We sell toys and gadgets online under our own brand, and customers ask for a small camera drone that fits in a coat pocket or school bag. We need a foldable mini quadcopter for indoor use and calm days outdoors; the 2.4 GHz handset is bought separately.

1. 200,000 a year. This is a cheap product, so parts and assembly time matter a great deal.
2. Folded, with its propellers on, it fits a tray of 180 x 105 x 75 mm. Packed, it must survive a 1 m drop in the post.
3. Open, it spans no more than 350 mm in length or width over the turning blades. Ready to fly, it weighs no more than 150 g.
4. It hovers for 0.16 hours (just over nine and a half minutes) on a charge.
5. On a fresh charge its full lift is at least a third more than its weight.
6. It sends live 720p video to a phone. The view tilts by hand from level to at least 40 degrees down, and stays where it is put.
7. It holds its height when the pilot lets go of the sticks, and has lights that show from below.
8. It opens and folds by hand without tools. Open arms stay put in flight, and nothing breaks if a hand forces an arm with 0.15 N m.
9. It stands on ground that slopes 15 degrees any way.
10. The customer changes the battery without tools, and a propeller with a small screwdriver. The battery stays in during a hard landing.
11. A blocked rotor stops by itself within half a second. Blades have no sharp edges.

The designer's answer:

**What the brief comes down to**

1. *Weight and lift.* I start from a budget of 118 g. The pieces add up to an estimated 138 g, so I check lift at 138 g, or 1.35 N. Hover then takes 0.34 N from each rotor, and full power is set at 0.5 N each.
2. *Rough handling.* A hand may put 0.15 N m on any fold. I take a hard landing as 100 g, so a 26 g cell pushes on its door with 0.026 x 9.81 x 100 = 26 N.

**Large slow rotors that still fold**

3. *Propellers of 140 mm, on centres 162 x 164 mm apart.* The span is 302 x 304 mm. Small propellers straight on the motors would save the gears, but at equal thrust the ideal air power rises as the diameter falls. Half the diameter takes twice the power, which would roughly halve the flight time.
4. *Front arms flip under the belly, rear arms swing flat.* If all four folded flat, the pods on each side would lie 14.5 mm apart lengthwise. Being 24.6 mm across, they would need √(24.6² - 14.5²) = 20 mm sideways, where this layout needs 10. The folded width would grow from about 93 to 113 mm, over the tray's 105. On two levels, the craft folds to about 156 x 93 x 68 mm.
5. *The front hinge is level and set at 60° to the arm.* Half a turn about it lays the arm straight along the body.
6. *Three legs.* The front arms fold through the room beside the nose, so the single front leg stands on the centre line.
7. *A bumper under each front pod.* A tripod tips most easily over the line from its front foot to a rear one. The bumper's end is 33.4 mm up and about 98 mm outside that line, so it meets the floor at atan(33.4/98) = 19°. I estimate the balance point at 19.5°, so the craft should fall back on its feet. Folded, it ends 0.6 mm below the level of the rear arm's underside; a longer one would have only about 0.3 mm to that arm's side.

**Getting the power round the corner**

8. *Motors lie along the arms.* An upright can of 20 mm would stand 9 mm out of a pod 11 mm deep, and the folded arms have only 7.6 mm between them. A lying 8.5 x 20 mm brushed motor fits the arm and drives an upright shaft through a pinion and crown gear. A crown gear tolerates error in the pinion's place along its shaft, which a bevel pair doesn't.
9. *Ratio 52 : 8 = 6.5.* Hover takes 4.6 mN m at 4,070 rpm. At 5,000 rpm that becomes 4.6 x (5/4.07)² = 6.9 mN m. The motor gives 1.28 mN m at 2 A, and 1.28 x 6.5 x 0.85 = 7.1 mN m. This needs 32,500/14,000 + 2 x 0.67 = 3.7 V, so full speed is there only on a well-charged cell.
10. *Shaft and bearings.* A hardened 2 mm shaft runs in two oiled bronze bushes, 10.5 mm apart between centres. Tooth load is only 7/10.4 = 0.7 N. In flight a collar on the shaft bears on the upper bush and sets the depth of the mesh.
11. *Propeller joint.* A flat on the acetal stalk carries the torque, so one screw from above only holds the propeller down.

**Folds that stay open**

12. *Front.* Lift turns the arm about its low hinge and presses its root on a stop pad. Against folding, a sprung acetal bolt drives a 10° taper along a keeper until the play is gone. It locks itself while friction exceeds tan 10° = 0.18. The bolt lies 11.7 mm above the hinge, so 0.15 N m gives 12.8 N there, and 12.8/sin 20° = 37 N on the skewed flank. That bends the nose at about 19 MPa, against acetal's 60 or so. A thumb pad on top of the arm draws the bolt back 5.5 mm. An O-ring in the hinge keeps the folded arm from dropping.
13. *Rear.* The arm turns on an 8 mm post. A plunger under 10 N of spring drops into a groove at each end of the 110° swing and holds about 0.05 N m, against 7 mN m of rotor reaction. A knock beyond that lets the arm swing. At the end stop, 0.15 N m at 5.9 mm is 25 N on 1.2 x 2.45 mm, or 9 MPa in the ABS, which yields at about 40.

**Body, battery and electrics**

14. *Two ABS shells with 1.2 mm walls.* The lower one carries the arms, legs, boards and cell, and the upper one closes it with four screws from below. Webs tie the front screw towers to the stop pads, and a beam joins the rear towers.
15. *Cell: 3.7 V, 1,000 mAh, 10 mm thick, in a belly bay.* I estimate that each motor takes 0.99 A from the cell in hover. Four of them draw 3.96 A, the video board 0.3 A, and the lights and the flight board's electronics 0.11 A. That is 4.37 A, and 80 % of 1 Ah lasts 0.8 x 1/4.37 = 0.183 h. An 8 mm cell of 800 mAh would save 5 g and draw 4.17 A, but last only 0.8 x 0.8/4.17 = 0.153 h. The bay's mouth lies 0.7 mm above the folded front pods, so a still thicker cell has no room. The ribbed door hooks in front and snaps behind. The board's socket is on a flying lead, so the customer parts the plug outside the bay.
16. *Flight board, 60 x 34 mm.* It carries the motor switches, radio, inertial sensor and a barometer under open-cell foam. It holds each motor to 2 A and stops all four when one has been blocked for 0.3 s. A bought Wi-Fi board sends the video. Which handset the radio must pair with has to be asked of the buyer.
17. *Camera drum.* It turns 45° between two cheeks under the nose, held by two O-rings.
18. *Leads.* The front arms' leads cross the fold in a sleeve looped beside the hinge. The rear arms' leads pass round the post, with slack in the hull.

**Making 200,000 a year**

- All rigid plastic pieces and the soft feet are injection moulded. That asks for draft, even walls and gates off the running faces.
- ABS for shells, arms, covers and legs; acetal for bolts, plungers, pinions and stalks; PA6 for crown gears; PP for propellers; clear PC for lenses; TPE for feet.
- Rotor shafts are cold headed with their collar, hardened and ground. Bushes are sintered, springs coiled and foam pads die cut.
- The lower shell's front hinge bores and the legs' screw holes lie askew to the moulds, and are drilled in jigs.
- Bought: motors, cell, lens module, video board, lights, switch, barometer, connectors, four O-rings and 33 tapping screws.

**Assembly and service**

1. Press the pinions on the motors, the crown gears on the shafts and the bushes into arms and covers.
2. Snap the motor into its arm, pass the shaft through, and press the stalk on over a 0.12 mm feeler gauge.
3. Fit the bolt with its thumb pad, or the plunger, then the spring, and screw on the cover with its light.
4. Fit camera, legs and boards to the lower shell.
5. Pin the front arms, drop the rear arms over their posts, and plug in the leads.
6. Close the top shell, screw on the propellers, each to its hand, and fit the cell and door.

The customer reaches the propellers and cell from outside. A new gear means opening the arm and pushing the shaft out of its stalk.

**Check against the brief**

1. Volume: every process suits it. Price and assembly time: not worked out; the parts must be costed, and the 33 screws and four geared arms timed, before release. Handed propellers and front covers add moulds.
2. Tray: met, about 156 x 93 x 68 mm with the propellers turned lengthwise and the guards off. Posted drop: to be tested.
3. Span: met, 302 x 304 mm. Weight: 138 g estimated, over my own budget; to be weighed. The guards have the remaining 12 g.
4. Hover: 0.183 h calculated against 0.16 h, but without the guards it needs; to be tested. At 150 g, with guards, the motors draw about (150/138)^1.5 = 1.13 times as much, and the time falls to 0.8 x 1/(1.13 x 3.96 + 0.41) = 0.164 h. That leaves only 2 %, so it must be measured with the guards on.
5. Lift: 4 x 0.5/1.35 = 1.5 times the weight on a fresh charge; to be tested. At 150 g, with guards, that becomes 2/1.47 = 1.36, against the 1.33 asked; those 2 % rest on estimates, so lift must be measured at that weight with the guards on. It falls as the cell empties.
6. Video: 720p module; link to be tested. Tilt: met, 45°. Holding its angle: to be tested.
7. Height hold: to be tested. Lights: met, a window under each arm.
8. Folding without tools: met. Staying open in flight: calculated, to be tested. Forcing with 0.15 N m: bolt and rear stop calculated; the ABS keeper, which takes the bolt's 37 N, has still to be worked out, and the whole arm is to be tested, as is the taper's grip when worn or oily.
9. Slope: about 19° estimated against 15°; to be tested. The bumper meets the floor only about 0.7° before the balance point.
10. Changing battery and propeller: met. Hard landing: I estimate that the door sags 2.5 to 4 mm under the cell's 26 N; the catches overlap their ledges by only 1 mm in front and 0.75 mm behind. How far the sag draws them off has to be worked out, and the door stiffened if they let go; whether both catches stay home is then to be tested.
11. Blocked rotor: 0.3 s set in firmware; to be tested. Blade edges: missed at the tips. The long edges are rounded and 0.76 mm thick, but the tips are cut off square. Before release they must be rounded in the mould like the long edges; how the rounding follows the curved blade and runs out into its front edge has to be worked out, and the result tested for sharpness. The blades have no guards, and a child can reach into them: before release each rotor needs a guard that comes off by hand for folding. What it costs in weight, hover time, tipping angle, room in the pack and moulds has to be worked out.

design.py (build123d, millimetres) builds the pieces and their assembly, and ends with product, the parts list, where each made piece names the folder of its shop programs. Its other words: bodies: what moves as one, the first standing still; joins: how the copies of a body hold; joints: a tree, each at 0 in the pose drawn; after: joints that move first; holds_by: the pair that keeps a setting, or hand, or load; lifted: off the floor for this move; stops: copies that meet at the end of a range; couples: gears, screws, belts and cables; followers: pushed along until they touch; springs: their two ends; cables: drawn only; order: each copy with the way it comes from, and how far; show: about six seconds of the product at work; limbs: a latch, tab or flap that bends as part of its piece; yearly: how many are made in a year; spec: the ratings, loads, sizes and flows of such a product; turn: leaves its place by turning; drives: what moves each axis; balances: it walks, flies, swims or balances. Part 1 of 2:

FILE: design.py
"""Foldable toy quadcopter. +x points to the tail, the origin lies on the floor under the middle of the four rotors."""

import functools
import math

from build123d import *


# ---- Layout
ROTOR_X, ROTOR_Y = 81, 82
FRONT_HEADING, REAR_HEADING = 120, 68.5  # of the right arms, from +x
SEAM = 43  # height of the seam between arm and cover; an arm's sizes count from there and from its rotor axis
HUB_TOP = 68
PROPELLER_ANGLES = (-44, 39.5, 41.5, -42.5)  # front left, front right, rear left, rear right
WALL, DRAFT, PIN_DRAFT = 1.2, 0.7, 0.55
KNURL_PRESS, MOTOR_PRESS, SLIP = 0.08, 0.09, 0.1  # interference on the knurled shaft and in a motor's clips; play of keys and pegs
BUSH_PRESS = 0.03  # 12 MPa in the boss, which ABS bears for good; each bush is shut in between its shoulder and the rotor

# ---- Screws: thread, clearance hole, pilot hole, boss, counterbore
SHELL_SCREW, SHELL_CLEAR, SHELL_PILOT, SHELL_BOSS, SHELL_BORE = 1.7, 2.0, 1.35, 4.0, 3.8
SMALL_SCREW, SMALL_CLEAR, SMALL_PILOT, SMALL_BOSS, SMALL_BORE = 1.4, 1.6, 1.1, 3.3, 3.1
LARGE_SCREW, LARGE_CLEAR, LARGE_PILOT, LARGE_BORE = 2.0, 2.2, 1.6, 4.4

# ---- Top shell
SKIRT_Z, SKIRT_DRAFT, LUG_R = 52, 2, 7
RIM_EDGES = [(0.9, [(5, 21.7, 56)]), (0.8, [(58.3, 37.7, 54.3), (73.5, 16.1, 58.1)])]  # radius, and a point on each edge: side; lug and flank
# nose middle, nose corner, shoulder, waist, lug front, lug rear, flank, tail corner
CANOPY = [(-62, 0), (-65.4, 13.7), (-41, 25.5), (0, 21.8), (53, 27), (66.7, 27.2), (72.8, 17.3), (82, 8)]
# x, height of the crown, half width, fall from the crown to that width
ROOF = [(-70, 59.2, 25, 1.2), (-55, 60.2, 25, 3.2), (-40, 61, 25, 5.2), (-20, 61.6, 22.6, 5.8), (0, 61.8, 21.8, 6), (25, 62, 23, 6.1), (48, 62, 26, 5.9), (68, 58.8, 27, 6), (90, 51.5, 27, 6)]
# x, height, half width of the top, rise of its arch
SPINE = [(-40, 60.4, 1.6, 0.2), (-24, 61.9, 2.5, 0.2), (-8, 62.7, 3.3, 0.3), (8, 63.7, 4.1, 0.4), (24, 65.4, 4.9, 0.5), (40, 67.2, 5.7, 0.6), (53, 67.3, 6.2, 0.7), (66, 65.3, 6.6, 0.7), (77, 61.7, 6.8, 0.7), (88, 56.6, 6.8, 0.6)]
SPINE_FLANK = 9  # degrees
# the crease over each lug: distance outward from the pivot, height
CREASE = [(-27, 61), (-18, 60.8), (-9, 59.4), (0, 57.4), (9, 54.9)]
CREASE_FRONT, CREASE_REAR = 0.32, (0.04, 0.0024)  # slope of its front; slope and bend of its rear
BUTTON_X, BUTTON_D, TONGUE_X, TONGUE_W, TONGUE_SLOT = 40.6, 7.6, 33, 3.3, 0.5
TONGUE_T, BUTTON_GAP = 0.95, 0.3  # the neck, thinned from inside; the pin's free travel to the switch

# ---- Lower shell
FLOOR_Z, RIM_Z, RIM_PLAY, CHINE_R = 42, 53, 0.15, 1.8
FLOOR = [(-60.3, 0), (-59.6, 11.5), (-41.3, 23), (0, 19.7), (53, 24.9), (65, 25.3), (71.1, 16.2), (79.9, 7)]
LUG_Z, LUG_TOP, LUG_WALL, POST_D, POST_TOP = 36.8, 40.25, 2.4, 8, 51.65
TOWERS, TOWER_D, PILOT_DEPTH, POST_PILOT = [(-41, -11), (-41, 11), (60, -17.4), (60, 17.4)], 6.2, 0.9, 3.5
BAY_X, BAY_W, BAY_Z, CEILING_Z, DOOR_T, DOOR_H, CELL_PLAY = (-29, 52), 29, 33.5, 46.1, 1.1, 5.5, 0.6  # the folded front pods end 0.7 below the bay
DOOR_GAP = 0.5  # at each side of the door, where its gate stands
LEDGE_H, LEDGE_W, LEDGE_REACH, LATCH_T, LATCH_GAP, LATCH_H, BARB = 1.5, 11, 1.2, 1.1, 2, 9.8, 0.85  # the door's catches
VENTS, VENT_PITCH, VENT, FLOOR_VENT_Y = 7, 6, (14, 1.6), 17.5
NECK_Z, NOTCH_Z, STOP_PAD_Z, KEEPER_T, WEB_Z, WEB_T = 43.6, 46.2, 50.5, 2, 49, 1.4
PAD_WEB_AT = (-70.6, 5)  # from the left front arm's rotor axis: where the screw tower's web meets the stop pad

# ---- Legs
LEG_LEAN, LEG_TOP_D, LEG_END_D, LEG_BORE, LEG_ROOF = 15, 9.8, 6.6, 4, 1.6
SPIGOT_D, SPIGOT_FLAT, SPIGOT_L, LEG_SEAT = 5.2, 2.1, 2.5, 4
FOOT_D, FOOT_H, FOOT_R, FOOT_PEG, FOOT_PRESS, FOOT_BARB = 6.4, 2.4, 1.9, 4, 0.25, 0.3
FRONT_LEG_X = -36  # one leg on the centre line, since the front arms fold through the room at its sides
BUMPER_X, BUMPER_D, BUMPER_H = 7.3, 5.4, 7  # under each front pod; it meets the floor before the craft can tip over or a blade can strike

# ---- Arms
ARM_HALF, POD_R, POD_BLEND, ARM_TOP, ARM_WALL, COVER_H = 6.5, 12.3, 8, 8.5, 1.1, 2.6
ARM_SKIN = [(0, 0, 0), (7.2, 0.15, 0.15), (7.85, 0.25, 0.75), (ARM_TOP, 0.55, 5.5)]  # height; inset of the sides and of the pod
ARM_ROOM = [(0, ARM_WALL, ARM_WALL), (6.6, 1.22, 1.22), (7.4, 1.4, 5.8)]
FRONT_ROOT, REAR_PIVOT = -69.3, -54.5
CAGE_X, CAGE_R, SLOTS, SLOT_X, SLOT_PITCH, SLOT_W, SLOT_L = (-40.3, -12.9), 5.3, 4, -32.5, 5.2, 2.8, 7.8
HUMP_X, HUMP_R = -6.8, 3.35
BOSS_D, BOSS_TOP = 7.4, 12
TIP_SCREW_X, TIP_BOSS_H, EAR_T, NIB_ANGLE = 12.9, 4.4, 1.2, 32
FRONT_SCREW_X, REAR_SCREW_X, SCREW_Y = -57, -44.5, 3.7
LENS_X, LENS_L, LENS_W, LENS_RIM, LENS_T, LIGHT = -14, 7, 3.6, 1, 1, (7, 3.6, 1.4)
CLIP_X, CLIP_T, CLIP_WRAP = [SLOT_X + k * SLOT_PITCH for k in (0.5, 2.5)], 1.4, 1  # the motor's two clips, and how far they reach below its axis
SADDLE_X, SADDLE_HALF, LIP_Y, LIP_Z, LIP_END = (-31, -20.5), 2.6, 4.2, 2.8, -15

# ---- Folds
HINGE_X, HINGE_Z, HINGE_SKEW, EAR_R, KNUCKLE_R = -68, -6.4, 60, 3.5, 3.5
HINGE_BORE, EAR_LEAD, HEAD_COLLAR = 2.05, 0.4, (6, 4.1, 1.2)  # the ear's lead-in for the ring; outside, bore and height of the collar round the screw's head
INNER_EAR, KNUCKLE, OUTER_EAR = (-4.6, -0.28), (-0.2, 4), (4.2, 5.7)  # along the hinge's axis
EAR_TOP = (-4.8, 3.5)  # across it
HINGE_RING, CAMERA_RING, RING_STRETCH = (4, 1.5, 0.43), (3.5, 1, 0.2), 0.1  # friction O-rings: bore, cord, squeeze; each is stretched on a spigot
SLEEVE, LEAD_NOTCH, LEAD_HOLE, LEAD_SLIT = 2.2, (-62.3, -5.3), (-73.9, -6), 1.2  # the front leads' sleeve, and where it leaves the left cover and enters the hull
CHANNEL_Z, CHANNEL_HALF, SEAT_X, SPRING_D = 5.3, 1.6, -41.3, 3
RECESS_X, RECESS_W, RECESS_DEPTH, PAD_L, PAD_W, PAD_T, PAD_X, STROKE = (-68.2, -44.5), 7, 0.6, 16.3, 6.6, 1.3, -66.6, 5.5
BOLT_X, BOLT_W, BOLT_H, STEM_X, STEM = (-73.8, -55), 3.6, 3, -58.2, (3.4, 1.8)
WEDGE_X, WEDGE, TAKE_UP = -69.6, 10, 1.5  # where the bolt's nose begins to taper, its angle, and the travel left for play and wear
BOLT_PLAY, STAKE, STAKE_POCKET = 0.1, (4.4, 0.8), 1.2  # the staked head's length and height, and its pocket's depth
NOSE_R, NOSE_REACH, NOSE_RAMP, GROOVE_ANGLE, WIRE_WINDOW = 1.1, 4.55, 0.6, 100, 75  # the detent plunger's nose and the post's grooves
FLANGE, FLANGE_W, DETENT_LIP, DETENT_TRAVEL = (5.4, 6.3), 4.4, (4.15, 5.1), 0.6  # from the pivot: its flange, and the lips that keep it in the arm
REAR_FOLD, FRONT_FOLD = 110, 180
COLLAR_R, STOP_R, STOP_ARC = 5.1, 8, 25  # the rear fold's stop block, in a notch round the cover's collar
GUSSET_R, GUSSET_ARC = 10.5, (131, 148)
SPRINGS = {"latch": (0.3, 12, 19.5), "detent": (0.5, 7, 8.7)}  # wire, active coils, free length

# ---- Drive: 8520 coreless motor, module 0.4, 8 : 52
MOTOR_D, MOTOR_X, MOTOR_Z, MOTOR_SHAFT_D, MOTOR_SHAFT_L = 8.5, (-34, -14), 6.3, 1, 5
MODULE, PINION_TEETH, CROWN_TEETH, PRESSURE, SHIFT, BACKLASH, TIP_ROOM = 0.4, 8, 52, 20, 0.5, 0.12, 0.1
PINION_ROOT, PINION_TIP, PINION_L, PINION_BORE = 1.24, 2.14, 3.5, 0.97
CROWN_FACE, CROWN_WEB, CROWN_HUB_D, CROWN_HOLES = (10, 10.8), 1, 4.2, 6
SHAFT_D, SHAFT_Z, SHAFT_CHAMFER, BUSH_D, BUSH_H, BUSH_PLAY = 2, (-1.1, 17), 0.2, 5, 2, 0.04
SHAFT_COLLAR, END_PLAY, STALK_GAP = (3.2, 0.8), 0.06, 0.3  # the collar's diameter and height; the rotor's float each way; the stalk's rim stays clear of the boss
THRUST_D, HUB_GAP, BORE_ROOM = 4.6, 0.9, 0.4  # the stalk's thrust land; the room under the crown's hub, and in the stalk over the shaft's end
STALK_D, STALK_H, KEY_D, KEY_FLAT = 6.6, 3.3, 3.8, 1.5
RATIO = CROWN_TEETH / PINION_TEETH
UPPER_BUSH_Z, LOWER_BUSH_Z = BOSS_TOP - 1 - BUSH_H, ARM_WALL - COVER_H
COLLAR_Z = UPPER_BUSH_Z - END_PLAY - SHAFT_COLLAR[1]
STALK_Z = BOSS_TOP + STALK_GAP
STALK_SEAT = SHAFT_Z[1] + BORE_ROOM - STALK_Z
CROWN_ROOT = MOTOR_Z - PINION_TIP - TIP_ROOM - END_PLAY

# ---- Propeller: radius, offsets of the leading and trailing edges, their depths under the hub's top, camber
BLADE_ROOT = [(0, 5.2, 5.2, 1.8, 1.8, 1.25), (5, 5.2, 5.9, 1.45, 3.2, 1.45), (10, 5.2, 8.5, 1.3, 6.1, 1.8), (15, 5.2, 11.7, 1.3, 8.7, 2.15), (20, 5.15, 13.1, 1.3, 9.6, 2.3), (25, 5.1, 12.6, 1.3, 9.2, 2.2)]
BLADE_TIP = (70, 4.5, 5.8, 1.2, 3.7, 0.9)
BLADE = BLADE_ROOT + [tuple(a + (b - a) * k / 9 for a, b in zip(BLADE_ROOT[-1], BLADE_TIP)) for k in range(1, 10)]
PROPELLER_R, BLADE_T = 70, 1.15
BLADE_EDGE = 0.76  # round edges, as thin as PP fills
TIP = [(59.5, 5), (65.4, 2.3), (69.4, -3.8), (69.6, -5.3), (68.2, -6.6)]
SLEEVE_D, HEAD_BORE, HEAD_DEPTH, HUB_FLOOR = 5.7, 4, 2.2, 1
SLEEVE_L = HUB_TOP - SEAM - STALK_Z - STALK_H
KEY_L = SLEEVE_L - HEAD_DEPTH - HUB_FLOOR

# ---- Camera
CAMERA_AT, DRUM_R, DRUM_HALF, CHEEK, CHEEK_R, TILT, TAB_W, TAB_R = (-52, 0, 34.6), 7, 8.2, (8.4, 10), 7.5, 45, 1.6, 9.4
PIVOT_BOSS_Y, CHEEK_LEAD = 11.3, (0.55, 2)  # depth and height of the ramp that squeezes each ring as the drum goes in
SENSOR, SENSOR_X, BARREL_D, BARREL_X, GLASS_D, SNOUT_X = 8, (-1.5, 1), 6.6, -7.2, 4.6, -8.4
PEG_AT, PEG_D, PEG_L = (3.8, 3.4), 1.3, 1.8

# ---- Electrics
BOARD_X, BOARD_W, BOARD_Z, BOARD_T = (-6, 54), 34, 50, 1
BOARD_HOLES = [(x, y) for x in (8, 40) for y in (-13.7, 13.7)]
CELL, CELL_X = (57, 25, 10), -24.4  # the 55 mm pouch with its protection board
VIDEO, VIDEO_X, VIDEO_HOLE_Y = (16, 22, 3), -23, 9
VIDEO_HOLES = [(VIDEO_X, -VIDEO_HOLE_Y), (VIDEO_X, VIDEO_HOLE_Y)]
# Side-entry sockets: poles, pitch, width, depth, height, from the mouth to the pins, hole
JST_EH, JST_PH = (4, 2.5, 12.5, 8.2, 4.2, 6.7, 0.95), (2, 2, 5.9, 7.6, 4.8, 6.25, 0.75)
INLET_PITCH, INLET_HOLE, INLET_X = 2.5, 1.1, 34  # where the flying lead to the cell is soldered in
PAIR, PAIR_L, PAIR_NOSE, PAIR_X = (6.4, 3.8), 7.5, 4, 38.5  # its keyed connector: section, length of each half, the plug's nose; where it is stowed
MOTOR_LEAD, LIGHT_LEAD, CELL_LEAD = 0.8, 0.6, 1.4
SOCKET_Y, SWITCH_X, SWITCH, SWITCH_TOP, SWITCH_TRAVEL, PLUNGER_D, PLUNGER_Z = 10.3, 43, (6, 6, 3.5), 7, 0.25, 3.5, 1.5
BAROMETER_AT, BAROMETER, BAROMETER_FOAM, CELL_FOAM, FOAM_R = (29, -9.5), (2.5, 2, 0.95), (6, 6, 4), (20, 12, 2), 1
FOAM_SEAT_Z, FOAM_SEAT_D = 54.8, 5.8  # the top shell's ring, which carries the barometer's foam


def sin(degrees):
    return math.sin(math.radians(degrees))


def cos(degrees):
    return math.cos(math.radians(degrees))


def tan(degrees):
    return math.tan(math.radians(degrees))


# Arms in the order front left, front right, rear left, rear right; on the left arms +y is the rear side.
SIDES, SPINS = (-1, 1, -1, 1), (1, -1, -1, 1)
HEADINGS = [side * heading for side, heading in zip(SIDES, (FRONT_HEADING, FRONT_HEADING, REAR_HEADING, REAR_HEADING))]
ARMS = [Location((end * ROTOR_X, side * ROTOR_Y, SEAM), (0, 0, heading)) for end, side, heading in zip((-1, -1, 1, 1), SIDES, HEADINGS)]
PIVOTS = [arm * Pos(REAR_PIVOT, 0, -SEAM) for arm in ARMS[2:]]  # on the floor, under the rear folds
LEGS = [pivot * Pos(0, 0, LUG_Z) for pivot in PIVOTS] + [Location((FRONT_LEG_X, 0, LUG_Z), (0, 0, 180))]
SCREW_SEAT = POST_TOP - PILOT_DEPTH - WALL
HINGE = Plane((HINGE_X, 0, HINGE_Z), x_dir=(-sin(HINGE_SKEW), cos(HINGE_SKEW), 0), z_dir=(cos(HINGE_SKEW), sin(HINGE_SKEW), 0))  # of the left arm: x inboard, y up
HINGE_DROP = -HINGE_Z - COVER_H
STOP_ANGLE = 180 - (REAR_FOLD + STOP_ARC) / 2  # from the open arm
LEG_L = (LUG_Z - FOOT_R - (FOOT_D / 2 - FOOT_R) * sin(LEG_LEAN)) / cos(LEG_LEAN) - (FOOT_H - FOOT_R)
SOCKETS = [Location((BOARD_X[k // 2], side * SOCKET_Y, BOARD_Z + BOARD_T), (0, 0, 180 * (k < 2))) for k, side in enumerate(SIDES)]
VIDEO_SOCKET = Location((BOARD_X[0], 0, BOARD_Z + BOARD_T), (0, 0, 180))
CELL_SOCKET = Pos(PAIR_X, 0, BAY_Z + DOOR_T)
RING_SEAT = OUTER_EAR[0] - HINGE_RING[1] + HINGE_RING[2]  # along the hinge's axis
CAMERA_SEAT = CHEEK[0] - CAMERA_RING[1] + CAMERA_RING[2]


# ---- Drafted features that the mouldings share

def post(d, z0, z1, at=(0, 0), draft=DRAFT):
    """A round boss or cored hole, d across at z0, that narrows toward z1."""
    plane, height = Plane((*at, z0), x_dir=(1, 0, 0), z_dir=(0, 0, z1 - z0)), abs(z1 - z0)
    return Solid.make_cone(d / 2, d / 2 - height * tan(draft), height, plane) if draft else Solid.make_cylinder(d / 2, height, plane)


def rib(x0, x1, y0, y1, z0, z1, draft=DRAFT):
    """A rib or pocket with these sizes at z0, that narrows toward z1."""
    def level(z, less):
        xa, xb, ya, yb = min(x0, x1) + less, max(x0, x1) - less, min(y0, y1) + less, max(y0, y1) - less
        return Wire.make_polygon([(xa, ya, z), (xb, ya, z), (xb, yb, z), (xa, yb, z)])
    return Solid.make_loft([level(z0, 0), level(z1, abs(z1 - z0) * tan(draft))], ruled=True)


def rod(d, x0, x1, z):
    """A cylinder along x."""
    return Solid.make_cylinder(d / 2, x1 - x0, Plane((x0, 0, z), x_dir=(0, 0, -1), z_dir=(1, 0, 0)))


def lead_in(d, z, way, at=(0, 0), size=0.25):
    """The chamfer at the mouth of a bore that runs from z along way."""
    return post(d + 2 * size, z, z + way * (size + 0.1), at, 45)


def keyed(d, flat, z0, z1, draft=0):
    """A round spigot with one flat, on its +y side; with draft it narrows upward."""
    return post(d, z0, z1, draft=draft).split(Plane((0, flat, z0), z_dir=(0, -cos(draft), -sin(draft))))


def sector(r0, r1, a0, a1, z0, z1):
    """A part of a ring about z, from the angle a0 anticlockwise to a1."""
    return Solid.revolve(Face(Wire.make_polygon([(r, 0, z) for r, z in ((r0, z0), (r1, z0), (r1, z1), (r0, z1))])), a1 - a0, Axis.Z).rotate(Axis.Z, a0)


def both_sides(*shapes):
    return [*shapes, *(shape.mirror(Plane.XZ) for shape in shapes)]


# ---- Top shell

def hull_plan(points):
    """The waisted outline through its eight points."""
    nose, corner, shoulder, waist, lug_front, lug_rear, flank, tail_corner = points
    with BuildSketch() as plan:
        with BuildLine():
            Line(corner, shoulder)
            ThreePointArc(shoulder, waist, lug_front)
            Line(lug_front, lug_rear)
            hollow = ThreePointArc(lug_rear, flank, tail_corner)
            mirror(about=Plane.XZ)
            ThreePointArc(corner, nose, (corner[0], -corner[1]))
            TangentArc(tail_corner, (tail_corner[0], -tail_corner[1]), tangent=hollow % 1)
        make_face()
    return plan.sketch.face()


@functools.cache
def canopy_plan(inset):
    with BuildSketch() as plan:
        add(hull_plan(CANOPY))
        with Locations(*PIVOTS):
            with Locations((-6, 0)):
                SlotCenterToCenter(12, 2 * LUG_R)
        if inset:
            offset(amount=-inset, kind=Kind.INTERSECTION)
        for k, radius in ((1, 1.3), (2, 4), (4, 2), (5, 2)):
            fillet([plan.vertices().sort_by_distance((CANOPY[k][0], side * CANOPY[k][1], 0))[0] for side in (-1, 1)], radius)
    return plan.sketch.face()


def roof_section(x, crown, half, fall, inset):
    """A rounded gable."""
    ys = [-33, -24, -16, -9, -4, 0, 4, 9, 16, 24, 33]
    top = [Vector(x, y, crown - 1.04 * inset - fall * (math.hypot(y / half, 0.3) - 0.3) / 0.744) for y in ys]
    return Wire([Edge.make_spline(top, parameters=[y + 33 for y in ys]), *Wire.make_polygon([top[-1], (x, 33, 35), (x, -33, 35), top[0]], close=False).edges()])


def spine_section(x, top, half, arch, inset):
    top, half = top - inset * 1.03, half - inset
    edge, foot = top - arch, half + (top - arch - 48) * tan(SPINE_FLANK)
    return Wire([Edge.make_three_point_arc((x, -half, edge), (x, 0, top), (x, half, edge)), *Wire.make_polygon([(x, half, edge), (x, foot, 48), (x, -foot, 48), (x, -half, edge)], close=False).edges()])


def crease_section(out, peak, inset):
    """Across the left lug: a steep front, and a rear that runs out to the tail."""
    peak -= 1.07 * inset
    rear = [Vector(out, y, peak - CREASE_REAR[0] * y - CREASE_REAR[1] * y * y) for y in (0, 19, 38)]
    return Wire([Edge.make_three_point_arc(*rear), *Wire.make_polygon([rear[2], (out, 38, 40), (out, -20, 40), (out, -20, peak - 20 * CREASE_FRONT), rear[0]], close=False).edges()])


@functools.cache
def canopy(inset=0.0):
    """The top shell as a solid; with an inset, the room in it, which reaches below the skirt."""
    outline = Solid.make_loft([(Pos(0, 0, SKIRT_Z + z) * canopy_plan(inset + z * tan(SKIRT_DRAFT))).outer_wire() for z in (-2 * inset, 16.5)], ruled=True)
    wing = (PIVOTS[0] * Solid.make_loft([crease_section(*row, inset) for row in CREASE])).split(Plane.XZ.offset(2))
    with BuildPart() as body:
        add(Solid.make_loft([roof_section(*row, inset) for row in ROOF]))
        add(both_sides(wing))
        with BuildPart() as spine:
            add(Solid.make_loft([spine_section(*row, inset) for row in (SPINE[2:] if inset else SPINE)]))
            if not inset:
                fillet(spine.edges().sort_by(SortBy.LENGTH)[-4:].sort_by(Axis.Z)[-2:], 0.7)
        add(outline, mode=Mode.INTERSECT)
        if not inset:
            for radius, places in RIM_EDGES:
                fillet([body.edges().sort_by_distance((x, side * y, z))[0] for x, y, z in places for side in (-1, 1)], radius)
    return body.part


def tongue_slot():
    """The keyhole slot that frees the power button."""
    with BuildSketch(Plane.XY.offset(64.5)) as slot:
        for more, start, mode in ((2 * TONGUE_SLOT, TONGUE_X, Mode.ADD), (0, TONGUE_X - 1, Mode.SUBTRACT)):
            with Locations((BUTTON_X, 0)):
                Circle((BUTTON_D + more) / 2, mode=mode)
                Rectangle(BUTTON_X - start, TONGUE_W + more, align=(Align.MAX, Align.CENTER), mode=mode)
    return slot.sketch


@functools.cache
def make_top_shell():
    with BuildPart() as inside:
        add([post(SHELL_BOSS + 0.3, 64, POST_TOP - PILOT_DEPTH, at) for at in TOWERS])
        add([pivot * rib(*span, 60, POST_TOP) for pivot in PIVOTS for span in ((-0.55, 0.55, -6.6, 6.6), (-6, 6.6, -0.55, 0.55))])
        add([pivot * post(LARGE_BORE + 0.15, 64, POST_TOP - POST_PILOT) for pivot in PIVOTS])  # these enter the rear folds' posts
        add([post(SHELL_PILOT, POST_TOP - PILOT_DEPTH, 64, at, PIN_DRAFT) for at in TOWERS], mode=Mode.SUBTRACT)
        add([pivot * post(2, POST_TOP - POST_PILOT, 55, draft=PIN_DRAFT) for pivot in PIVOTS], mode=Mode.SUBTRACT)
        add(post(FOAM_SEAT_D + 0.2, 64, FOAM_SEAT_Z, BAROMETER_AT) - post(FOAM_SEAT_D - 2, FOAM_SEAT_Z, 64, BAROMETER_AT))
        add(post(2.3, 67, BOARD_Z + BOARD_T + SWITCH_TOP + BUTTON_GAP, (SWITCH_X, 0)))
        add(canopy(WALL / 2) + rib(-60, 80, -36, 36, 45, SKIRT_Z, 0), mode=Mode.INTERSECT)
    with BuildPart() as shell:
        add(canopy())
        add(canopy(WALL), mode=Mode.SUBTRACT)
        add(inside.part)
        add(Solid.make_loft([spine_section(*row, TONGUE_T) for row in SPINE[2:]]) & rib(TONGUE_X - 1, BUTTON_X - 2, -2.6, 2.6, 62, HUB_TOP, 0), mode=Mode.SUBTRACT)
        extrude(tongue_slot(), 4, mode=Mode.SUBTRACT)
    return shell.part


# ---- Lower shell

@functools.cache
def tub(inset=0.0):
    """The lower shell's hull as a solid, or the room in it. Its rim stands inside the top shell's skirt."""
    def level(z, points, less):
        with BuildSketch(Plane.XY.offset(z)) as plan:
            add(hull_plan(points))
            if less:
                offset(amount=-less, kind=Kind.INTERSECTION)
        return plan.sketch.face()
    with BuildPart() as hull:
        loft([level(FLOOR_Z + inset, FLOOR, inset * 0.85), level(RIM_Z, CANOPY, WALL + RIM_PLAY + inset)], ruled=True)
        chamfer(hull.faces().sort_by(Axis.Z)[0].edges(), CHINE_R * 0.5 - inset * 0.4)
    return hull.part


def fork_room(more=0.0):
    """In plan, where the left rear arm's root sweeps through the hull."""
    with BuildSketch() as plan:
        Polygon((48, -45), (74, -45), (74, -27), (66.5, -23.2), (63, -21.3), (53, -21.3), (48, -23.2), align=None)
        if more:
            offset(amount=more, kind=Kind.INTERSECTION)
    return plan.sketch.face()


def fork_cuts():
    return both_sides(Solid.extrude_taper(Pos(0, 0, LUG_TOP) * fork_room(), (0, 0, 14), -DRAFT))


def bolt_notches():
    """The ways for the latch bolts, each with a step over its keeper and its stop pad."""
    half = BOLT_W / 2 + 0.45
    deep, step = [rib(BOLT_X[0] - TAKE_UP - 0.5, FRONT_ROOT + 6, *span, 11, z - SEAM) for span, z in (((-half, half), NOTCH_Z), ((-ARM_HALF, ARM_HALF), STOP_PAD_Z))]
    return both_sides(ARMS[0] * (deep + step))


def latch_blocks():
    """Left front arm: the stop pad that its root butts against, and the sill that ties the pad to the keeper."""
    foot = FLOOR_Z + 0.5 - SEAM
    return [rib(FRONT_ROOT - 2.2, FRONT_ROOT, BOLT_W / 2, ARM_HALF - 0.5, foot, STOP_PAD_Z - SEAM, 0.6), rib(FRONT_ROOT - 2.2, WEDGE_X - 0.1, -BOLT_W / 2 - 1, BOLT_W / 2 + 1, foot, NOTCH_Z - SEAM, 0.6)]


def keeper():
    """Left front arm. Folding would swing the bolt sideways into this face, which lies along the bolt's tapered nose."""
    foot, length = FLOOR_Z + 0.5 - SEAM, WEDGE_X - BOLT_X[0] + 0.5
    y = (CHANNEL_Z - foot) * tan(0.6) - BOLT_W / 2
    plan = [(WEDGE_X, y), (WEDGE_X - length, y + length * tan(WEDGE)), (WEDGE_X - length, y - 1), (WEDGE_X, y - KEEPER_T)]
    blade = Solid.extrude_taper(Face(Wire.make_polygon([(*point, foot) for point in plan])), (0, 0, STOP_PAD_Z - SEAM - foot), 0.6)
    return blade + rib(WEDGE_X - KEEPER_T, WEDGE_X, y - 1, LEAD_HOLE[1], foot, STOP_PAD_Z - SEAM, 0.6)


def lead_ways():
    """The floor's holes for the front leads' sleeves. Behind the arm's root a slit runs down to each, and takes the leads one by one, with their plug on."""
    x, y = LEAD_HOLE
    top, foot, half = RIM_Z + 1 - SEAM, FLOOR_Z - 0.5 - SEAM, LEAD_SLIT / 2 + 0.13
    return both_sides(ARMS[0] * (post(SLEEVE + 0.5, top, foot, LEAD_HOLE) + rib(x, FRONT_ROOT + 2, y - half, y + half, top, foot, 0.6)))


def bay_room(more=0.0):
    return rib(BAY_X[0] - more, BAY_X[1] + more, -BAY_W / 2 - more, BAY_W / 2 + more, BAY_Z, CEILING_Z + more, 0.6)


def ledge_windows():
    return [rib(x - way * 0.1, x + way * (LEDGE_REACH + 0.5), -LEDGE_W / 2 - 0.2, LEDGE_W / 2 + 0.2, CEILING_Z + 2, BAY_Z + LEDGE_H) for x, way in zip(BAY_X, (1, -1))]


def board_pilots():
    return [post(SMALL_PILOT, BOARD_Z, BOARD_Z - 3.5, at, 0) for at in BOARD_HOLES + VIDEO_HOLES]


def floor_web(start, end):
    """An upright web on the hull's floor, between two points in plan."""
    run = Vector(*end) - Vector(*start)
    return Location((*start, 0), (0, 0, math.degrees(math.atan2(run.Y, run.X)))) * rib(0, run.length, -WEB_T / 2, WEB_T / 2, FLOOR_Z + 0.5, WEB_Z)


def hinge_slab(s0, s1, draft=0.6):
    """What lies between two faces across the left front hinge's axis; it narrows downward."""
    corners = [(-20, v, s + way * v * tan(draft)) for s, way, v in ((s0, -1, -8), (s1, 1, -8), (s1, 1, 20), (s0, -1, 20))]
    return HINGE.location * Solid.extrude(Face(Wire.make_polygon(corners)), (40, 0, 0))


def knuckle():
    """The left front hinge's knuckle, with the neck that carries it and stops the folded arm, and the friction ring's seat and spigot."""
    top = NECK_Z - SEAM - HINGE_Z
    with BuildPart() as lug:
        with BuildSketch(HINGE):
            Circle(KNUCKLE_R)
            Polygon((0, -KNUCKLE_R), (4.3, -HINGE_DROP), (6.8, -HINGE_DROP), (11.5, top - 0.5), (4.3, top), (0, top), align=None)
        extrude(amount=8, both=True)
        add(hinge_slab(KNUCKLE[0], RING_SEAT - 0.1), mode=Mode.INTERSECT)
        add(rib(FRONT_ROOT, HINGE_X + 9, -9, 9, HINGE_Z + KNUCKLE_R, 5, 0), mode=Mode.SUBTRACT)
        add([HINGE.location * post(d, 1, end, draft=0) for d, end in ((2 * KNUCKLE_R - 0.2, RING_SEAT), (HINGE_RING[0] + RING_STRETCH, KNUCKLE[1]))])
    return ARMS[0] * lug.part


def cheek(r, outer):
    """A plate of the camera's fork on its left side, round below, that reaches out to this y."""
    x, _, z = CAMERA_AT
    with BuildPart() as plate:
        with BuildSketch(Plane.XZ.offset(CHEEK[0] - 0.5)):
            with Locations((x, z)):
                Circle(r)
                Polygon((-r, 0), (r, 0), (r + 0.2, FLOOR_Z + 1 - z), (-r - 0.2, FLOOR_Z + 1 - z), align=None)
                Circle(SMALL_PILOT / 2, mode=Mode.SUBTRACT)
        extrude(amount=outer - CHEEK[0] + 1)
        for y, way in ((CHEEK[0], -1), (outer, 1)):
            split(bisect_by=Plane((x, -y, z), z_dir=(0, way * cos(DRAFT), sin(DRAFT))))
        split(bisect_by=Plane((x, -CHEEK[0] - CHEEK_LEAD[0], z - CHEEK_R), z_dir=(0, -CHEEK_LEAD[1], CHEEK_LEAD[0])))
    return plate.part


@functools.cache
def lower_shell_blank():
    x0, x1 = BAY_X
    apex = NOSE_REACH - NOSE_R / sin(GROOVE_ANGLE / 2)
    tab_way = TAB_R * sin(TILT / 2) + TAB_W / 2 * cos(TILT / 2) + 0.02
    with BuildPart() as fork:
        with BuildSketch(Plane.XY.offset(FLOOR_Z + 0.5)):
            add(fork_room(LUG_WALL))
            add(Face(hull_plan(FLOOR).outer_wire().offset_2d(-1.1, kind=Kind.INTERSECTION)), mode=Mode.INTERSECT)
        extrude(amount=LUG_Z - FLOOR_Z - 0.5, taper=DRAFT)
        with BuildSketch(Plane.XY.offset(LUG_TOP)):
            with Locations(PIVOTS[0] * Pos(-2, 0)):
                SlotCenterToCenter(4, 2 * LUG_R)
        extrude(amount=LUG_Z - LUG_TOP, taper=DRAFT)
    with BuildPart() as pivot:  # the rear fold's post with its two detent grooves, and the stop block with its gusset to the hull
        add(post(POST_D, LUG_TOP - 0.5, POST_TOP, draft=0.6))
        chamfer(pivot.edges().sort_by(Axis.Z)[-1], 0.3)
        with BuildSketch(Plane.XY.offset(SEAM + CHANNEL_Z - 2)):
            for angle in (0, -REAR_FOLD):
                with Locations(Rot(0, 0, angle)):
                    Polygon((apex, 0), (apex + 1.5, -1.5 * tan(GROOVE_ANGLE / 2)), (apex + 1.5, 1.5 * tan(GROOVE_ANGLE / 2)), align=None)
        extrude(amount=8, mode=Mode.SUBTRACT)
        add(sector(COLLAR_R + 0.2, STOP_R, STOP_ANGLE, STOP_ANGLE + STOP_ARC, LUG_TOP - 0.5, SEAM - 0.15))
        add(sector(LUG_R, GUSSET_R, *GUSSET_ARC, LUG_TOP - 0.5, SEAM - 0.15))
    with BuildPart() as shell:
        add(tub())
        add(tub(WALL), mode=Mode.SUBTRACT)
        add(both_sides(fork.part))
        add(fork_cuts(), mode=Mode.SUBTRACT)
        add(both_sides(PIVOTS[0] * pivot.part))
        add(both_sides(knuckle(), *[ARMS[0] * block for block in latch_blocks()]))
        add(bolt_notches(), mode=Mode.SUBTRACT)
        add(both_sides(ARMS[0] * keeper()))
        add(lead_ways(), mode=Mode.SUBTRACT)
        # battery bay
        add([rib(x0 - WALL, x1 + WALL, -BAY_W / 2 - WALL, BAY_W / 2 + WALL, FLOOR_Z + 0.6, z, 0.8) for z in (BAY_Z, CEILING_Z + ARM_WALL)])
        add(bay_room(), mode=Mode.SUBTRACT)
        end, heights = CELL_X + CELL[0] + CELL_PLAY, (CEILING_Z + 0.5, BAY_Z + DOOR_H + 0.3, 0.6)  # the cell's ribs stop short of the door's walls
        add(both_sides(*[rib(x - WEB_T / 2, x + WEB_T / 2, CELL[1] / 2 + CELL_PLAY - 0.1, BAY_W / 2 + 0.5, *heights) for x in (-18, 12)],
                       rib(end, end + WEB_T, 8.5, BAY_W / 2 + 0.5, *heights), rib(x0 - 0.5, CELL_X - CELL_PLAY, 8, 8 + WEB_T, *heights)))
        add([rib(x - way * 0.5, x + way * LEDGE_REACH, -LEDGE_W / 2, LEDGE_W / 2, BAY_Z + LEDGE_H, BAY_Z, 0) for x, way in zip(BAY_X, (1, -1))])
        add(ledge_windows(), mode=Mode.SUBTRACT)
        add(rib(INLET_X - 3.6, INLET_X + 3.6, -4.4, 4.4, CEILING_Z - 1, CEILING_Z + 2, 0), mode=Mode.SUBTRACT)
        # posts of the two boards, and vents beside the video board
        add([post(SMALL_BOSS + 0.2, CEILING_Z + 0.5, BOARD_Z, at) for at in BOARD_HOLES + VIDEO_HOLES])
        add(board_pilots(), mode=Mode.SUBTRACT)
        with BuildSketch(Plane.XY.offset(FLOOR_Z)):
            with Locations((VIDEO_X, -FLOOR_VENT_Y), (VIDEO_X, FLOOR_VENT_Y)):
                SlotOverall(*VENT)
        extrude(amount=WALL, mode=Mode.SUBTRACT)
        # screw towers; the front leg's boss, webbed to two of them and to the bay; the legs' sockets
        add([post(TOWER_D + 0.2, FLOOR_Z + 0.5, POST_TOP, at) for at in TOWERS])
        add([post(POST_D, FLOOR_Z + 0.5, z, (FRONT_LEG_X, 0)) for z in (LUG_Z, WEB_Z + 0.5)])
        add(both_sides(floor_web((FRONT_LEG_X, 0), TOWERS[1])))
        add(rib(FRONT_LEG_X, x0 - 0.4, -1.2, 1.2, FLOOR_Z + 0.5, CEILING_Z + 0.8))
        # a web from each front tower to the stop pad carries that arm's bending past the floor
        add(both_sides(floor_web(TOWERS[0], tuple((ARMS[0] * Pos(*PAD_WEB_AT)).position)[:2])))
        # the rear towers stand on the lugs' roots, and a beam between them carries the legs' shocks across the hull
        add([post(TOWER_D + 0.2, FLOOR_Z + 0.5, LUG_Z, at) for at in TOWERS[2:]])
        add(rib(TOWERS[2][0] - WEB_T / 2, TOWERS[2][0] + WEB_T / 2, TOWERS[2][1], TOWERS[3][1], FLOOR_Z + 0.5, WEB_Z))
        for at in TOWERS:
            add([post(SHELL_BORE, LUG_Z, SCREW_SEAT, at), post(SHELL_CLEAR, SCREW_SEAT, POST_TOP, at, 0), post(SHELL_BOSS + 0.2, POST_TOP, POST_TOP - PILOT_DEPTH, at, 0)], mode=Mode.SUBTRACT)
        for leg in LEGS:
            socket = [keyed(SPIGOT_D + SLIP, SPIGOT_FLAT + SLIP / 2, 0, SPIGOT_L + SLIP), lead_in(SPIGOT_D + SLIP, 0, 1), post(LARGE_CLEAR, 0, LEG_SEAT, draft=0), post(LARGE_BORE, POST_TOP - LUG_Z, LEG_SEAT)]
            add([leg * cut for cut in socket], mode=Mode.SUBTRACT)
        # camera fork, with a slot for the drum's stop tab and one for the ribbon
        add(both_sides(cheek(CHEEK_R, CHEEK[1]), cheek(SMALL_BOSS / 2, PIVOT_BOSS_Y)))
        add([rib(CAMERA_AT[0] - tab_way, CAMERA_AT[0] + tab_way, -1.8, 1.8, FLOOR_Z - 0.5, FLOOR_Z + 2, 0), rib(-44.6, -42.8, -3.6, 3.6, FLOOR_Z - 0.5, FLOOR_Z + 2, 0)], mode=Mode.SUBTRACT)
    return shell.part


def make_lower_shell():
    """The front hinges' bores lie askew, and are drilled close to the screws' size."""
    with BuildPart() as shell:
        add(lower_shell_blank())
        add(both_sides(ARMS[0] * HINGE.location * post(HINGE_BORE, KNUCKLE[0] - 0.1, OUTER_EAR[0], draft=0)), mode=Mode.SUBTRACT)
    return shell.part


def door_latch():
    """In the door's frame: x of the springy U's inner leg, of its crown and of its outer leg's face."""
    face = (BAY_X[1] - BAY_X[0]) / 2 - LEDGE_REACH - SLIP
    return face - 2 * LATCH_T - LATCH_GAP, face - LATCH_T - LATCH_GAP / 2, face


def make_battery_door():
    """A tray whose side walls carry the cell, with a cross rib at each catch. Its tongue hooks over the bay's front ledge, and a springy U snaps over the rear one; 5 N on its tab free it."""
    half, catch = (BAY_X[1] - BAY_X[0]) / 2, LEDGE_H + SLIP
    root, middle, face = door_latch()
    crown, taper = LATCH_H - LATCH_GAP / 2 - LATCH_T, LATCH_H * tan(DRAFT)
    with BuildPart() as catches:
        with BuildSketch(Plane.XZ):
            with BuildLine():
                ThreePointArc((root + taper, crown), (middle, LATCH_H - taper), (face - taper, crown))
                Polyline((face - taper, crown), (face - taper / 2, catch + 3), (face + BARB, catch + 0.5), (face + BARB, catch), (face, catch), (face - 0.03, -1), (face - LATCH_T + 0.01, -1), (face - LATCH_T - taper, crown))
                ThreePointArc((face - LATCH_T - taper, crown), (middle, LATCH_H - LATCH_T - taper), (root + LATCH_T + taper, crown))
                Polyline((root + LATCH_T + taper, crown), (root + LATCH_T, 0), (root, 0), (root + taper, crown))
            make_face()
            Polygon((0.9 - face, 0), (0.9 - face, catch + 1), (-face - 1.1, catch + 1), (-face - 1.1, catch), (-face, catch), (-face, 0), align=None)
        extrude(amount=LEDGE_W, both=True)
        add(rib(-half, half, 0.5 - LEDGE_W / 2, LEDGE_W / 2 - 0.5, 0, LATCH_H) + rib(-half, half, 0.5 - LEDGE_W / 2, LEDGE_W / 2 - 0.5, 0, -1, 0), mode=Mode.INTERSECT)
    with BuildPart() as door:
        with BuildSketch():
            RectangleRounded(2 * half - 0.5, BAY_W - 2 * DOOR_GAP, 0.6)
            for x, align in ((-face, Align.MAX), (root + LATCH_T - 0.1, Align.MIN)):
                with Locations((x, 0)):
                    Rectangle(10, LEDGE_W + 1, align=(align, Align.CENTER), mode=Mode.SUBTRACT)
            with GridLocations(VENT_PITCH, 0, VENTS, 1):
                SlotOverall(*VENT, rotation=90, mode=Mode.SUBTRACT)
        extrude(amount=DOOR_T)
        edge = BAY_W / 2 - DOOR_GAP
        add(both_sides(rib(-face, half - 1, edge - DOOR_T, edge, DOOR_T, DOOR_H)))
        add([rib(x, x + 1, 0.5 - edge, edge - 0.5, DOOR_T, catch + 2) for x in (-face, root)])
        add(catches.part)
    return door.part


def leg_blank():
    """Along its own axis, from the shoulder down; the shoulder and the keyed spigot lean."""
    lean = Rot(0, LEG_LEAN, 0)
    with BuildPart() as leg:
        add(Solid.make_cone(LEG_END_D / 2, LEG_TOP_D / 2, LEG_L + 2, Plane.XY.offset(-LEG_L)))
        split(bisect_by=Plane(lean), keep=Keep.BOTTOM)
        add(lean * (keyed(SPIGOT_D, SPIGOT_FLAT, 0, SPIGOT_L, PIN_DRAFT) & post(SPIGOT_D + 2 * (SPIGOT_L - 0.35), 0, SPIGOT_L, draft=45)))
        add([post(LEG_BORE, -LEG_L, FOOT_PEG - LEG_L, draft=0), post(LEG_BORE, FOOT_PEG - LEG_L, -LEG_ROOF, draft=0.6), lead_in(LEG_BORE, -LEG_L, 1)], mode=Mode.SUBTRACT)
    return leg.part


def make_leg():
    """A screw from inside the hull draws its shoulder up."""
    with BuildPart() as leg:
        add(leg_blank())
        add(Rot(0, LEG_LEAN, 0) * post(LARGE_PILOT, SPIGOT_L, -LEG_ROOF - 1, draft=0), mode=Mode.SUBTRACT)
    return leg.part


def make_foot():
    """Two barbed rings on its peg grip the leg's bore."""
    with BuildPart() as foot:
        Cylinder(FOOT_D / 2, FOOT_H, align=(Align.CENTER, Align.CENTER, Align.MAX))
        fillet(foot.edges().sort_by(Axis.Z)[0], FOOT_R)
        Cylinder((LEG_BORE + FOOT_PRESS) / 2, FOOT_PEG, align=(Align.CENTER, Align.CENTER, Align.MIN))
        chamfer(foot.edges().sort_by(Axis.Z)[-1], 0.4)
        add([post(LEG_BORE + FOOT_PRESS + FOOT_BARB, z, z + 1, draft=10) for z in (1, 2.4)])
    return foot.part


# ---- Arms

def arm_plan(front, z, side_inset=0.0, pod_inset=0.0):
    """Pod, blends and shank; the root is square on a front arm and round on a rear one."""
    half, pod = ARM_HALF - side_inset, POD_R - pod_inset
    blend = POD_BLEND + side_inset
    centre = Vector(-math.sqrt((pod + blend) ** 2 - (half + blend) ** 2), half + blend)
    meet, root = centre * (pod / (pod + blend)), FRONT_ROOT + side_inset if front else REAR_PIVOT
    with BuildSketch(Plane.XY.offset(z)) as plan:
        with BuildLine():
            Line((root, half), (centre.X, half))
            RadiusArc((centre.X, half), meet, -blend)
            mirror(about=Plane.XZ)
            ThreePointArc(meet, (pod, 0), (meet.X, -meet.Y))
            if front:
                Line((root, half), (root, -half))
            else:
                ThreePointArc((root, half), (root - half, 0), (root, -half))
        make_face()
    return plan.sketch.face()


def arm_windows(front):
    """The opening in the root's wall: a front arm's for its latch bolt, a rear arm's for its leads."""
    if front:
        half = BOLT_W / 2 + BOLT_PLAY + CHANNEL_Z * tan(DRAFT)
        return rib(FRONT_ROOT - 1, FRONT_ROOT + 2.5, -half, half, -0.01, CHANNEL_Z + BOLT_H / 2 + 2 * BOLT_PLAY)
    fan = [(REAR_PIVOT - 9 * cos(a), 9 * sin(a), -0.01) for a in (-WIRE_WINDOW, 0, WIRE_WINDOW)]
    return Solid.extrude(Face(Wire.make_polygon([(REAR_PIVOT, 0, -0.01), *fan])), (0, 0, 2.9))


def cover_screws(front):
    return [(FRONT_SCREW_X if front else REAR_SCREW_X, side * SCREW_Y) for side in (-1, 1)]


def motor_clip(x):
    """A land in the cage that is tight on the can and reaches round it below its axis, with a lead-in; the two hold 14 mN m, against 3.8 at stall."""
    r, lip = (MOTOR_D - MOTOR_PRESS) / 2, MOTOR_Z - CLIP_WRAP
    mouth = math.sqrt(r * r - CLIP_WRAP ** 2)
    with BuildPart() as clip:
        with BuildSketch(Plane.YZ.offset(x)):
            with Locations((0, MOTOR_Z)):
                Circle(r + 0.4)
                Rectangle(2 * ARM_HALF - 1.4, 3)
                Circle(r, mode=Mode.SUBTRACT)
            Polygon((-mouth, lip), (-mouth - 0.6, lip - 1), (-mouth - 0.6, 0), (mouth + 0.6, 0), (mouth + 0.6, lip - 1), (mouth, lip), align=None, mode=Mode.SUBTRACT)
        extrude(amount=CLIP_T, both=True)
        add(rib(x - CLIP_T / 2, x + CLIP_T / 2, -ARM_HALF, ARM_HALF, MOTOR_Z + CAGE_R, 0), mode=Mode.INTERSECT)
    return clip.part

def arm(front):
    """The upper moulding of an arm: pod, rotor boss, pinion hump and motor cage."""
    roof, channel = ARM_ROOM[-1][0], CHANNEL_Z + SPRING_D / 2 + 0.15
    with BuildPart() as cage:
        add(rod(2 * CAGE_R, *CAGE_X, MOTOR_Z))
        fillet(cage.edges().filter_by(GeomType.CIRCLE), 0.6)
        with BuildPart() as hump:
            add(rod(2 * HUMP_R, CAGE_X[1] - 1, HUMP_X, MOTOR_Z))
            fillet(hump.edges().filter_by(GeomType.CIRCLE).sort_by(Axis.X)[-1], 0.6)
        split(bisect_by=Plane.XY.offset(roof + 0.2))
    with BuildPart() as part:
        loft([arm_plan(front, *level) for level in ARM_SKIN], ruled=True)
        add([cage.part, post(BOSS_D + 0.1, roof + 0.2, BOSS_TOP)])
        add([post(SMALL_BOSS + 0.1, 0, TIP_BOSS_H, (TIP_SCREW_X, 0)), rib(POD_R - 0.6, TIP_SCREW_X, -1.6, 1.6, 0, TIP_BOSS_H)])
        loft([arm_plan(front, *level) for level in ARM_ROOM], ruled=True, mode=Mode.SUBTRACT)
        # the motor's seat between two walls, the pinion's room, the bush's seat
        add(rod(MOTOR_D + 0.05, CAGE_X[0] + 1.1, MOTOR_X[1] + 0.05, MOTOR_Z), mode=Mode.SUBTRACT)
        add([rib(MOTOR_X[1] + 0.05, MOTOR_X[1] + 1.05, -5.8, 5.8, roof + 0.3, 3), rib(MOTOR_X[0] - 1.05, MOTOR_X[0] - 0.05, -1.4, 1.4, MOTOR_Z + 4.6, 4)])
        add([motor_clip(x) for x in CLIP_X])
        add(rod(2 * HUMP_R - 2, MOTOR_X[1] + 1.05, HUMP_X - 1, MOTOR_Z), mode=Mode.SUBTRACT)
        add(rib(MOTOR_X[1] - 0.5, MOTOR_X[1] + 1.5, -1, 1, 2, MOTOR_Z + 0.9), mode=Mode.SUBTRACT)
        add([post(BUSH_D + 0.15, roof - 1, UPPER_BUSH_Z - 0.3, draft=0), lead_in(BUSH_D - BUSH_PRESS, UPPER_BUSH_Z - 0.3, 1, size=0.1), post(BUSH_D - BUSH_PRESS, roof, UPPER_BUSH_Z + BUSH_H, draft=0), post(SHAFT_D + 0.8, roof, BOSS_TOP, draft=0)], mode=Mode.SUBTRACT)
        # the spring's channel, with the bolt's guides or the plunger's pocket and lips, and the screw bosses
        start, heights = BOLT_X[1] + STROKE + 0.1 if front else REAR_PIVOT + FLANGE[1] + DETENT_TRAVEL + 0.2, (roof + 0.3, CHANNEL_Z - 1.2)
        add(both_sides(rib(start, SEAT_X + 0.5, CHANNEL_HALF, CHANNEL_HALF + 1, *heights)))
        if front:
            guide = BOLT_W / 2 + BOLT_PLAY - 0.02
            add(both_sides(rib(FRONT_ROOT + 0.8, start + 0.8, guide, guide + 1.1, *heights)))
        else:
            lip, pocket = [REAR_PIVOT + r for r in DETENT_LIP], FLANGE_W / 2 + SLIP
            add(both_sides(rib(*lip, NOSE_R + SLIP, pocket + 0.8, *heights), rib(lip[0] + 0.1, REAR_SCREW_X, pocket, pocket + 1.1, *heights)))
        add(rib(SEAT_X, SEAT_X + 1, -CHANNEL_HALF - 1, CHANNEL_HALF + 1, roof + 0.3, CHANNEL_Z - 1.8))
        add(rib(FRONT_ROOT + 0.8 if front else REAR_PIVOT + DETENT_LIP[0] + 0.15, SEAT_X + 0.5, -4.2 if front else -2.5, 4.2 if front else 2.5, roof + 0.3, channel, 0))
        add([post(SMALL_BOSS + 0.2, roof + 0.3, 0, at) for at in cover_screws(front)])
        add([rib(x - 1.3, x + 1.3, y, math.copysign(ARM_HALF - 0.7, y), roof + 0.3, 0) for x, y in cover_screws(front)])
        add([post(SMALL_PILOT + 0.05, 0, TIP_BOSS_H - 1, (TIP_SCREW_X, 0), PIN_DRAFT), *[post(SMALL_PILOT + 0.05, 0, 6.6, at, PIN_DRAFT) for at in cover_screws(front)]], mode=Mode.SUBTRACT)
        add(arm_windows(front), mode=Mode.SUBTRACT)
        with BuildSketch(Plane.XY.offset(roof - 0.2)):
            with Locations(*[(SLOT_X + k * SLOT_PITCH, 0) for k in range(SLOTS)]):
                RectangleRounded(SLOT_W, SLOT_L, 0.9)
        extrude(amount=5, mode=Mode.SUBTRACT)
        if front:
            with BuildSketch(Plane.XY.offset(ARM_TOP)):
                with Locations((sum(RECESS_X) / 2, 0)):
                    SlotOverall(RECESS_X[1] - RECESS_X[0], RECESS_W)
            extrude(amount=-RECESS_DEPTH, mode=Mode.SUBTRACT)
            add(rib(STEM_X - STEM[0] / 2 - TAKE_UP, STEM_X + STEM[0] / 2 + STROKE, -STEM[1] / 2 - 0.15, STEM[1] / 2 + 0.15, channel - 0.1, ARM_TOP, 0), mode=Mode.SUBTRACT)
        else:
            add([post(POST_D + 0.05, roof - 1, ARM_TOP, (REAR_PIVOT, 0), 0)], mode=Mode.SUBTRACT)
    return part.part


def make_front_arm():
    return arm(True)


def make_rear_arm():
    return arm(False)


def hinge_ears():
    """The left cover's two ears. The outer one has a lead-in for the friction ring, and a collar round the screw's head."""
    with BuildPart() as ears:
        with BuildSketch(HINGE):
            with BuildLine():
                Polyline((-EAR_R * cos(20), -EAR_R * sin(20)), (EAR_TOP[0], HINGE_DROP), (EAR_TOP[1], HINGE_DROP), (EAR_R, 0))
                ThreePointArc((EAR_R, 0), (0, -EAR_R), (-EAR_R * cos(20), -EAR_R * sin(20)))
            make_face()
        extrude(amount=8, both=True)
        add(hinge_slab(*INNER_EAR) + hinge_slab(*OUTER_EAR), mode=Mode.INTERSECT)
        ramp = [(EAR_R - 1.5 * EAR_LEAD, -0.1), (EAR_R + 0.1, -0.1), (EAR_R + 0.1, EAR_LEAD + 0.1)]
        rim = Face(Wire.make_polygon([(u, 0, OUTER_EAR[0] + s) for u, s in ramp]))
        add([HINGE.location * cut for cut in (Solid.extrude(rim, (0, HINGE_DROP, 0)), Solid.revolve(rim, 90, Axis((0, 0, 0), (0, 0, -1))))], mode=Mode.SUBTRACT)
        add(HINGE.location * post(HEAD_COLLAR[0], OUTER_EAR[1] - 0.2, OUTER_EAR[1] + HEAD_COLLAR[2], draft=1))
    return ears.part


def ear_holes():
    return [HINGE.location * hole for hole in (post(LARGE_PILOT, INNER_EAR[0] - 0.1, KNUCKLE[1], draft=0), post(HINGE_BORE, KNUCKLE[1], OUTER_EAR[1], draft=0), post(HEAD_COLLAR[1], OUTER_EAR[1], OUTER_EAR[1] + HEAD_COLLAR[2], draft=0))]


def bumper_core(more=0.0):
    return post(BUMPER_D - 2 * ARM_WALL + 2 * more, ARM_WALL - COVER_H, ARM_WALL - COVER_H - BUMPER_H - more, (BUMPER_X, 0), 3)


def cover(front):
    """The tray under an arm: lower bush, the light's window, two stiffening lips, and two saddles that keep the motor in its clips in a crash."""
    floor = ARM_WALL - COVER_H
    with BuildPart() as part:
        extrude(arm_plan(front, 0), COVER_H, dir=(0, 0, -1))
        chamfer(part.faces().sort_by(Axis.Z)[0].edges().filter_by(lambda e: e.center().X > FRONT_ROOT + 1), 0.4)
        if front:
            add(rib(FRONT_ROOT, HINGE_X + 9, -ARM_HALF, ARM_HALF, 0, -COVER_H, 0))
        with BuildSketch():
            with Locations((TIP_SCREW_X - 0.75, 0)):
                SlotCenterToCenter(1.5, SMALL_BOSS + 0.1)
        extrude(amount=-EAR_T)
        with BuildSketch():
            with PolarLocations(POD_R - 0.1, 2, -NIB_ANGLE, 4 * NIB_ANGLE):
                Circle(0.65)
        extrude(amount=0.6 - COVER_H)
        extrude(arm_plan(front, 0, ARM_WALL, ARM_WALL), -floor, dir=(0, 0, -1), mode=Mode.SUBTRACT)
        # three pegs locate it in the pod
        with BuildSketch(Plane.XY.offset(floor)):
            with Locations(*[Rot(0, 0, a) * Pos(POD_R - ARM_WALL - 0.55, 0) for a in (0, -105, 105)]):
                Rectangle(0.9, 2.4)
        extrude(amount=1.3 - floor)
        with BuildSketch(Plane.XY.offset(floor)):
            with Locations(*[Rot(0, 0, a) * Pos(POD_R - ARM_WALL, 0) for a in (0, -105, 105)]):
                Rectangle(0.8, 2.4)
        extrude(amount=-floor)
        add(post(BUSH_D + 2.6, floor, LOWER_BUSH_Z + BUSH_H, draft=0))
        add([post(BUSH_D - BUSH_PRESS, LOWER_BUSH_Z, LOWER_BUSH_Z + BUSH_H, draft=0), lead_in(BUSH_D - BUSH_PRESS, LOWER_BUSH_Z + BUSH_H, -1, size=0.2)], mode=Mode.SUBTRACT)
        add([rib(x - 0.6, x + 0.6, -SADDLE_HALF, SADDLE_HALF, floor, LIP_Z) for x in SADDLE_X])
        add(rod(MOTOR_D + 2 * SLIP, *MOTOR_X, MOTOR_Z), mode=Mode.SUBTRACT)
        screw_x, inner = cover_screws(front)[0][0], ARM_HALF - ARM_WALL
        add(both_sides(rib(screw_x + 2, LIP_END, LIP_Y, inner - SLIP, 0, LIP_Z), rib(screw_x + 1, LIP_END, LIP_Y, inner + 0.3, floor, 0, 0)))
        add(rib(FRONT_ROOT + 0.3 if front else REAR_PIVOT + POST_D / 2 + 0.6, SEAT_X - 0.2, -0.65, 0.65, floor, CHANNEL_Z - SPRING_D / 2 - 0.15))
        add([post(SMALL_BORE + 1.8, floor, 0, at, 0) for at in cover_screws(front)])
        for at in (*cover_screws(front), (TIP_SCREW_X, 0)):
            add([post(SMALL_BORE, -COVER_H, -EAR_T, at, 0), post(SMALL_CLEAR, -EAR_T, 0, at, 0)], mode=Mode.SUBTRACT)
        with BuildSketch(Plane.XY.offset(floor)):
            with Locations((LENS_X, 0)):
                SlotOverall(LENS_L, LENS_W)
        extrude(amount=-ARM_WALL, mode=Mode.SUBTRACT)
        if front:
            add(hinge_ears())
            add(ear_holes(), mode=Mode.SUBTRACT)
            with BuildSketch():  # the leads are laid in from the side
                with Locations((LEAD_NOTCH[0], LEAD_NOTCH[1] - 1)):
                    SlotCenterToCenter(2, SLEEVE + 0.2, rotation=90)
            extrude(amount=-COVER_H, mode=Mode.SUBTRACT)
            with BuildPart(mode=Mode.PRIVATE) as bumper:
                add(post(BUMPER_D, -COVER_H, -COVER_H - BUMPER_H, (BUMPER_X, 0), 3))
                fillet(bumper.edges().sort_by(Axis.Z)[0], 1)
            add(bumper.part)
            add(bumper_core(), mode=Mode.SUBTRACT)
        else:  # the collar round the post, and the notch whose ends are the fold's stops
            root = Pos(REAR_PIVOT, 0)
            add(root * sector(1, inner + 0.3, 90, 270, floor, 0))
            add([root * cut for cut in (post(POST_D + 0.2, -COVER_H, 0, draft=0), lead_in(POST_D + 0.2, -COVER_H, 1), sector(COLLAR_R, STOP_R, STOP_ANGLE, 360 - STOP_ANGLE, -COVER_H, 0))], mode=Mode.SUBTRACT)
    return part.part


@functools.cache
def make_left_front_cover():
    return cover(True)


def make_right_front_cover():
    with BuildPart() as part:
        add(make_left_front_cover())
        mirror(about=Plane.XZ, mode=Mode.REPLACE)
    return part.part


def make_rear_cover():
    return cover(False)


def make_light_lens():
    """It is glued into the cover from inside."""
    with BuildPart() as lens:
        with BuildSketch():
            SlotOverall(LENS_L + 2 * LENS_RIM, LENS_W + 2 * LENS_RIM)
        extrude(amount=LENS_T)
        with BuildSketch():
            SlotOverall(LENS_L - SLIP, LENS_W - SLIP)
        extrude(amount=-ARM_WALL)
        chamfer(lens.faces().sort_by(Axis.Z)[0].edges(), 0.2)
    return lens.part


PAD_Z = ARM_TOP - RECESS_DEPTH + 0.05
STEM_L = PAD_Z - (CHANNEL_Z - BOLT_H / 2 + STAKE_POCKET)


def latch_pad(stem_length):
    with BuildPart() as pad:
        with BuildSketch():
            with Locations((PAD_X + PAD_L / 2 - STEM_X, 0)):
                SlotOverall(PAD_L, PAD_W)
        extrude(amount=PAD_T)
        fillet(pad.faces().sort_by(Axis.Z)[-1].edges(), 0.25)
        add(rib(-STEM[0] / 2, STEM[0] / 2, -STEM[1] / 2, STEM[1] / 2, 0, -stem_length, PIN_DRAFT))
    return pad.part


def make_latch_pad():
    """Its stem passes the arm and the bolt, and is heat-staked in the bolt's pocket."""
    with BuildPart() as pad:
        add(latch_pad(STEM_L))
        with Locations((0, 0, -STEM_L)):
            Box(STAKE[0], STEM[1], STAKE[1], align=(Align.CENTER, Align.CENTER, Align.MAX))
    return pad.part
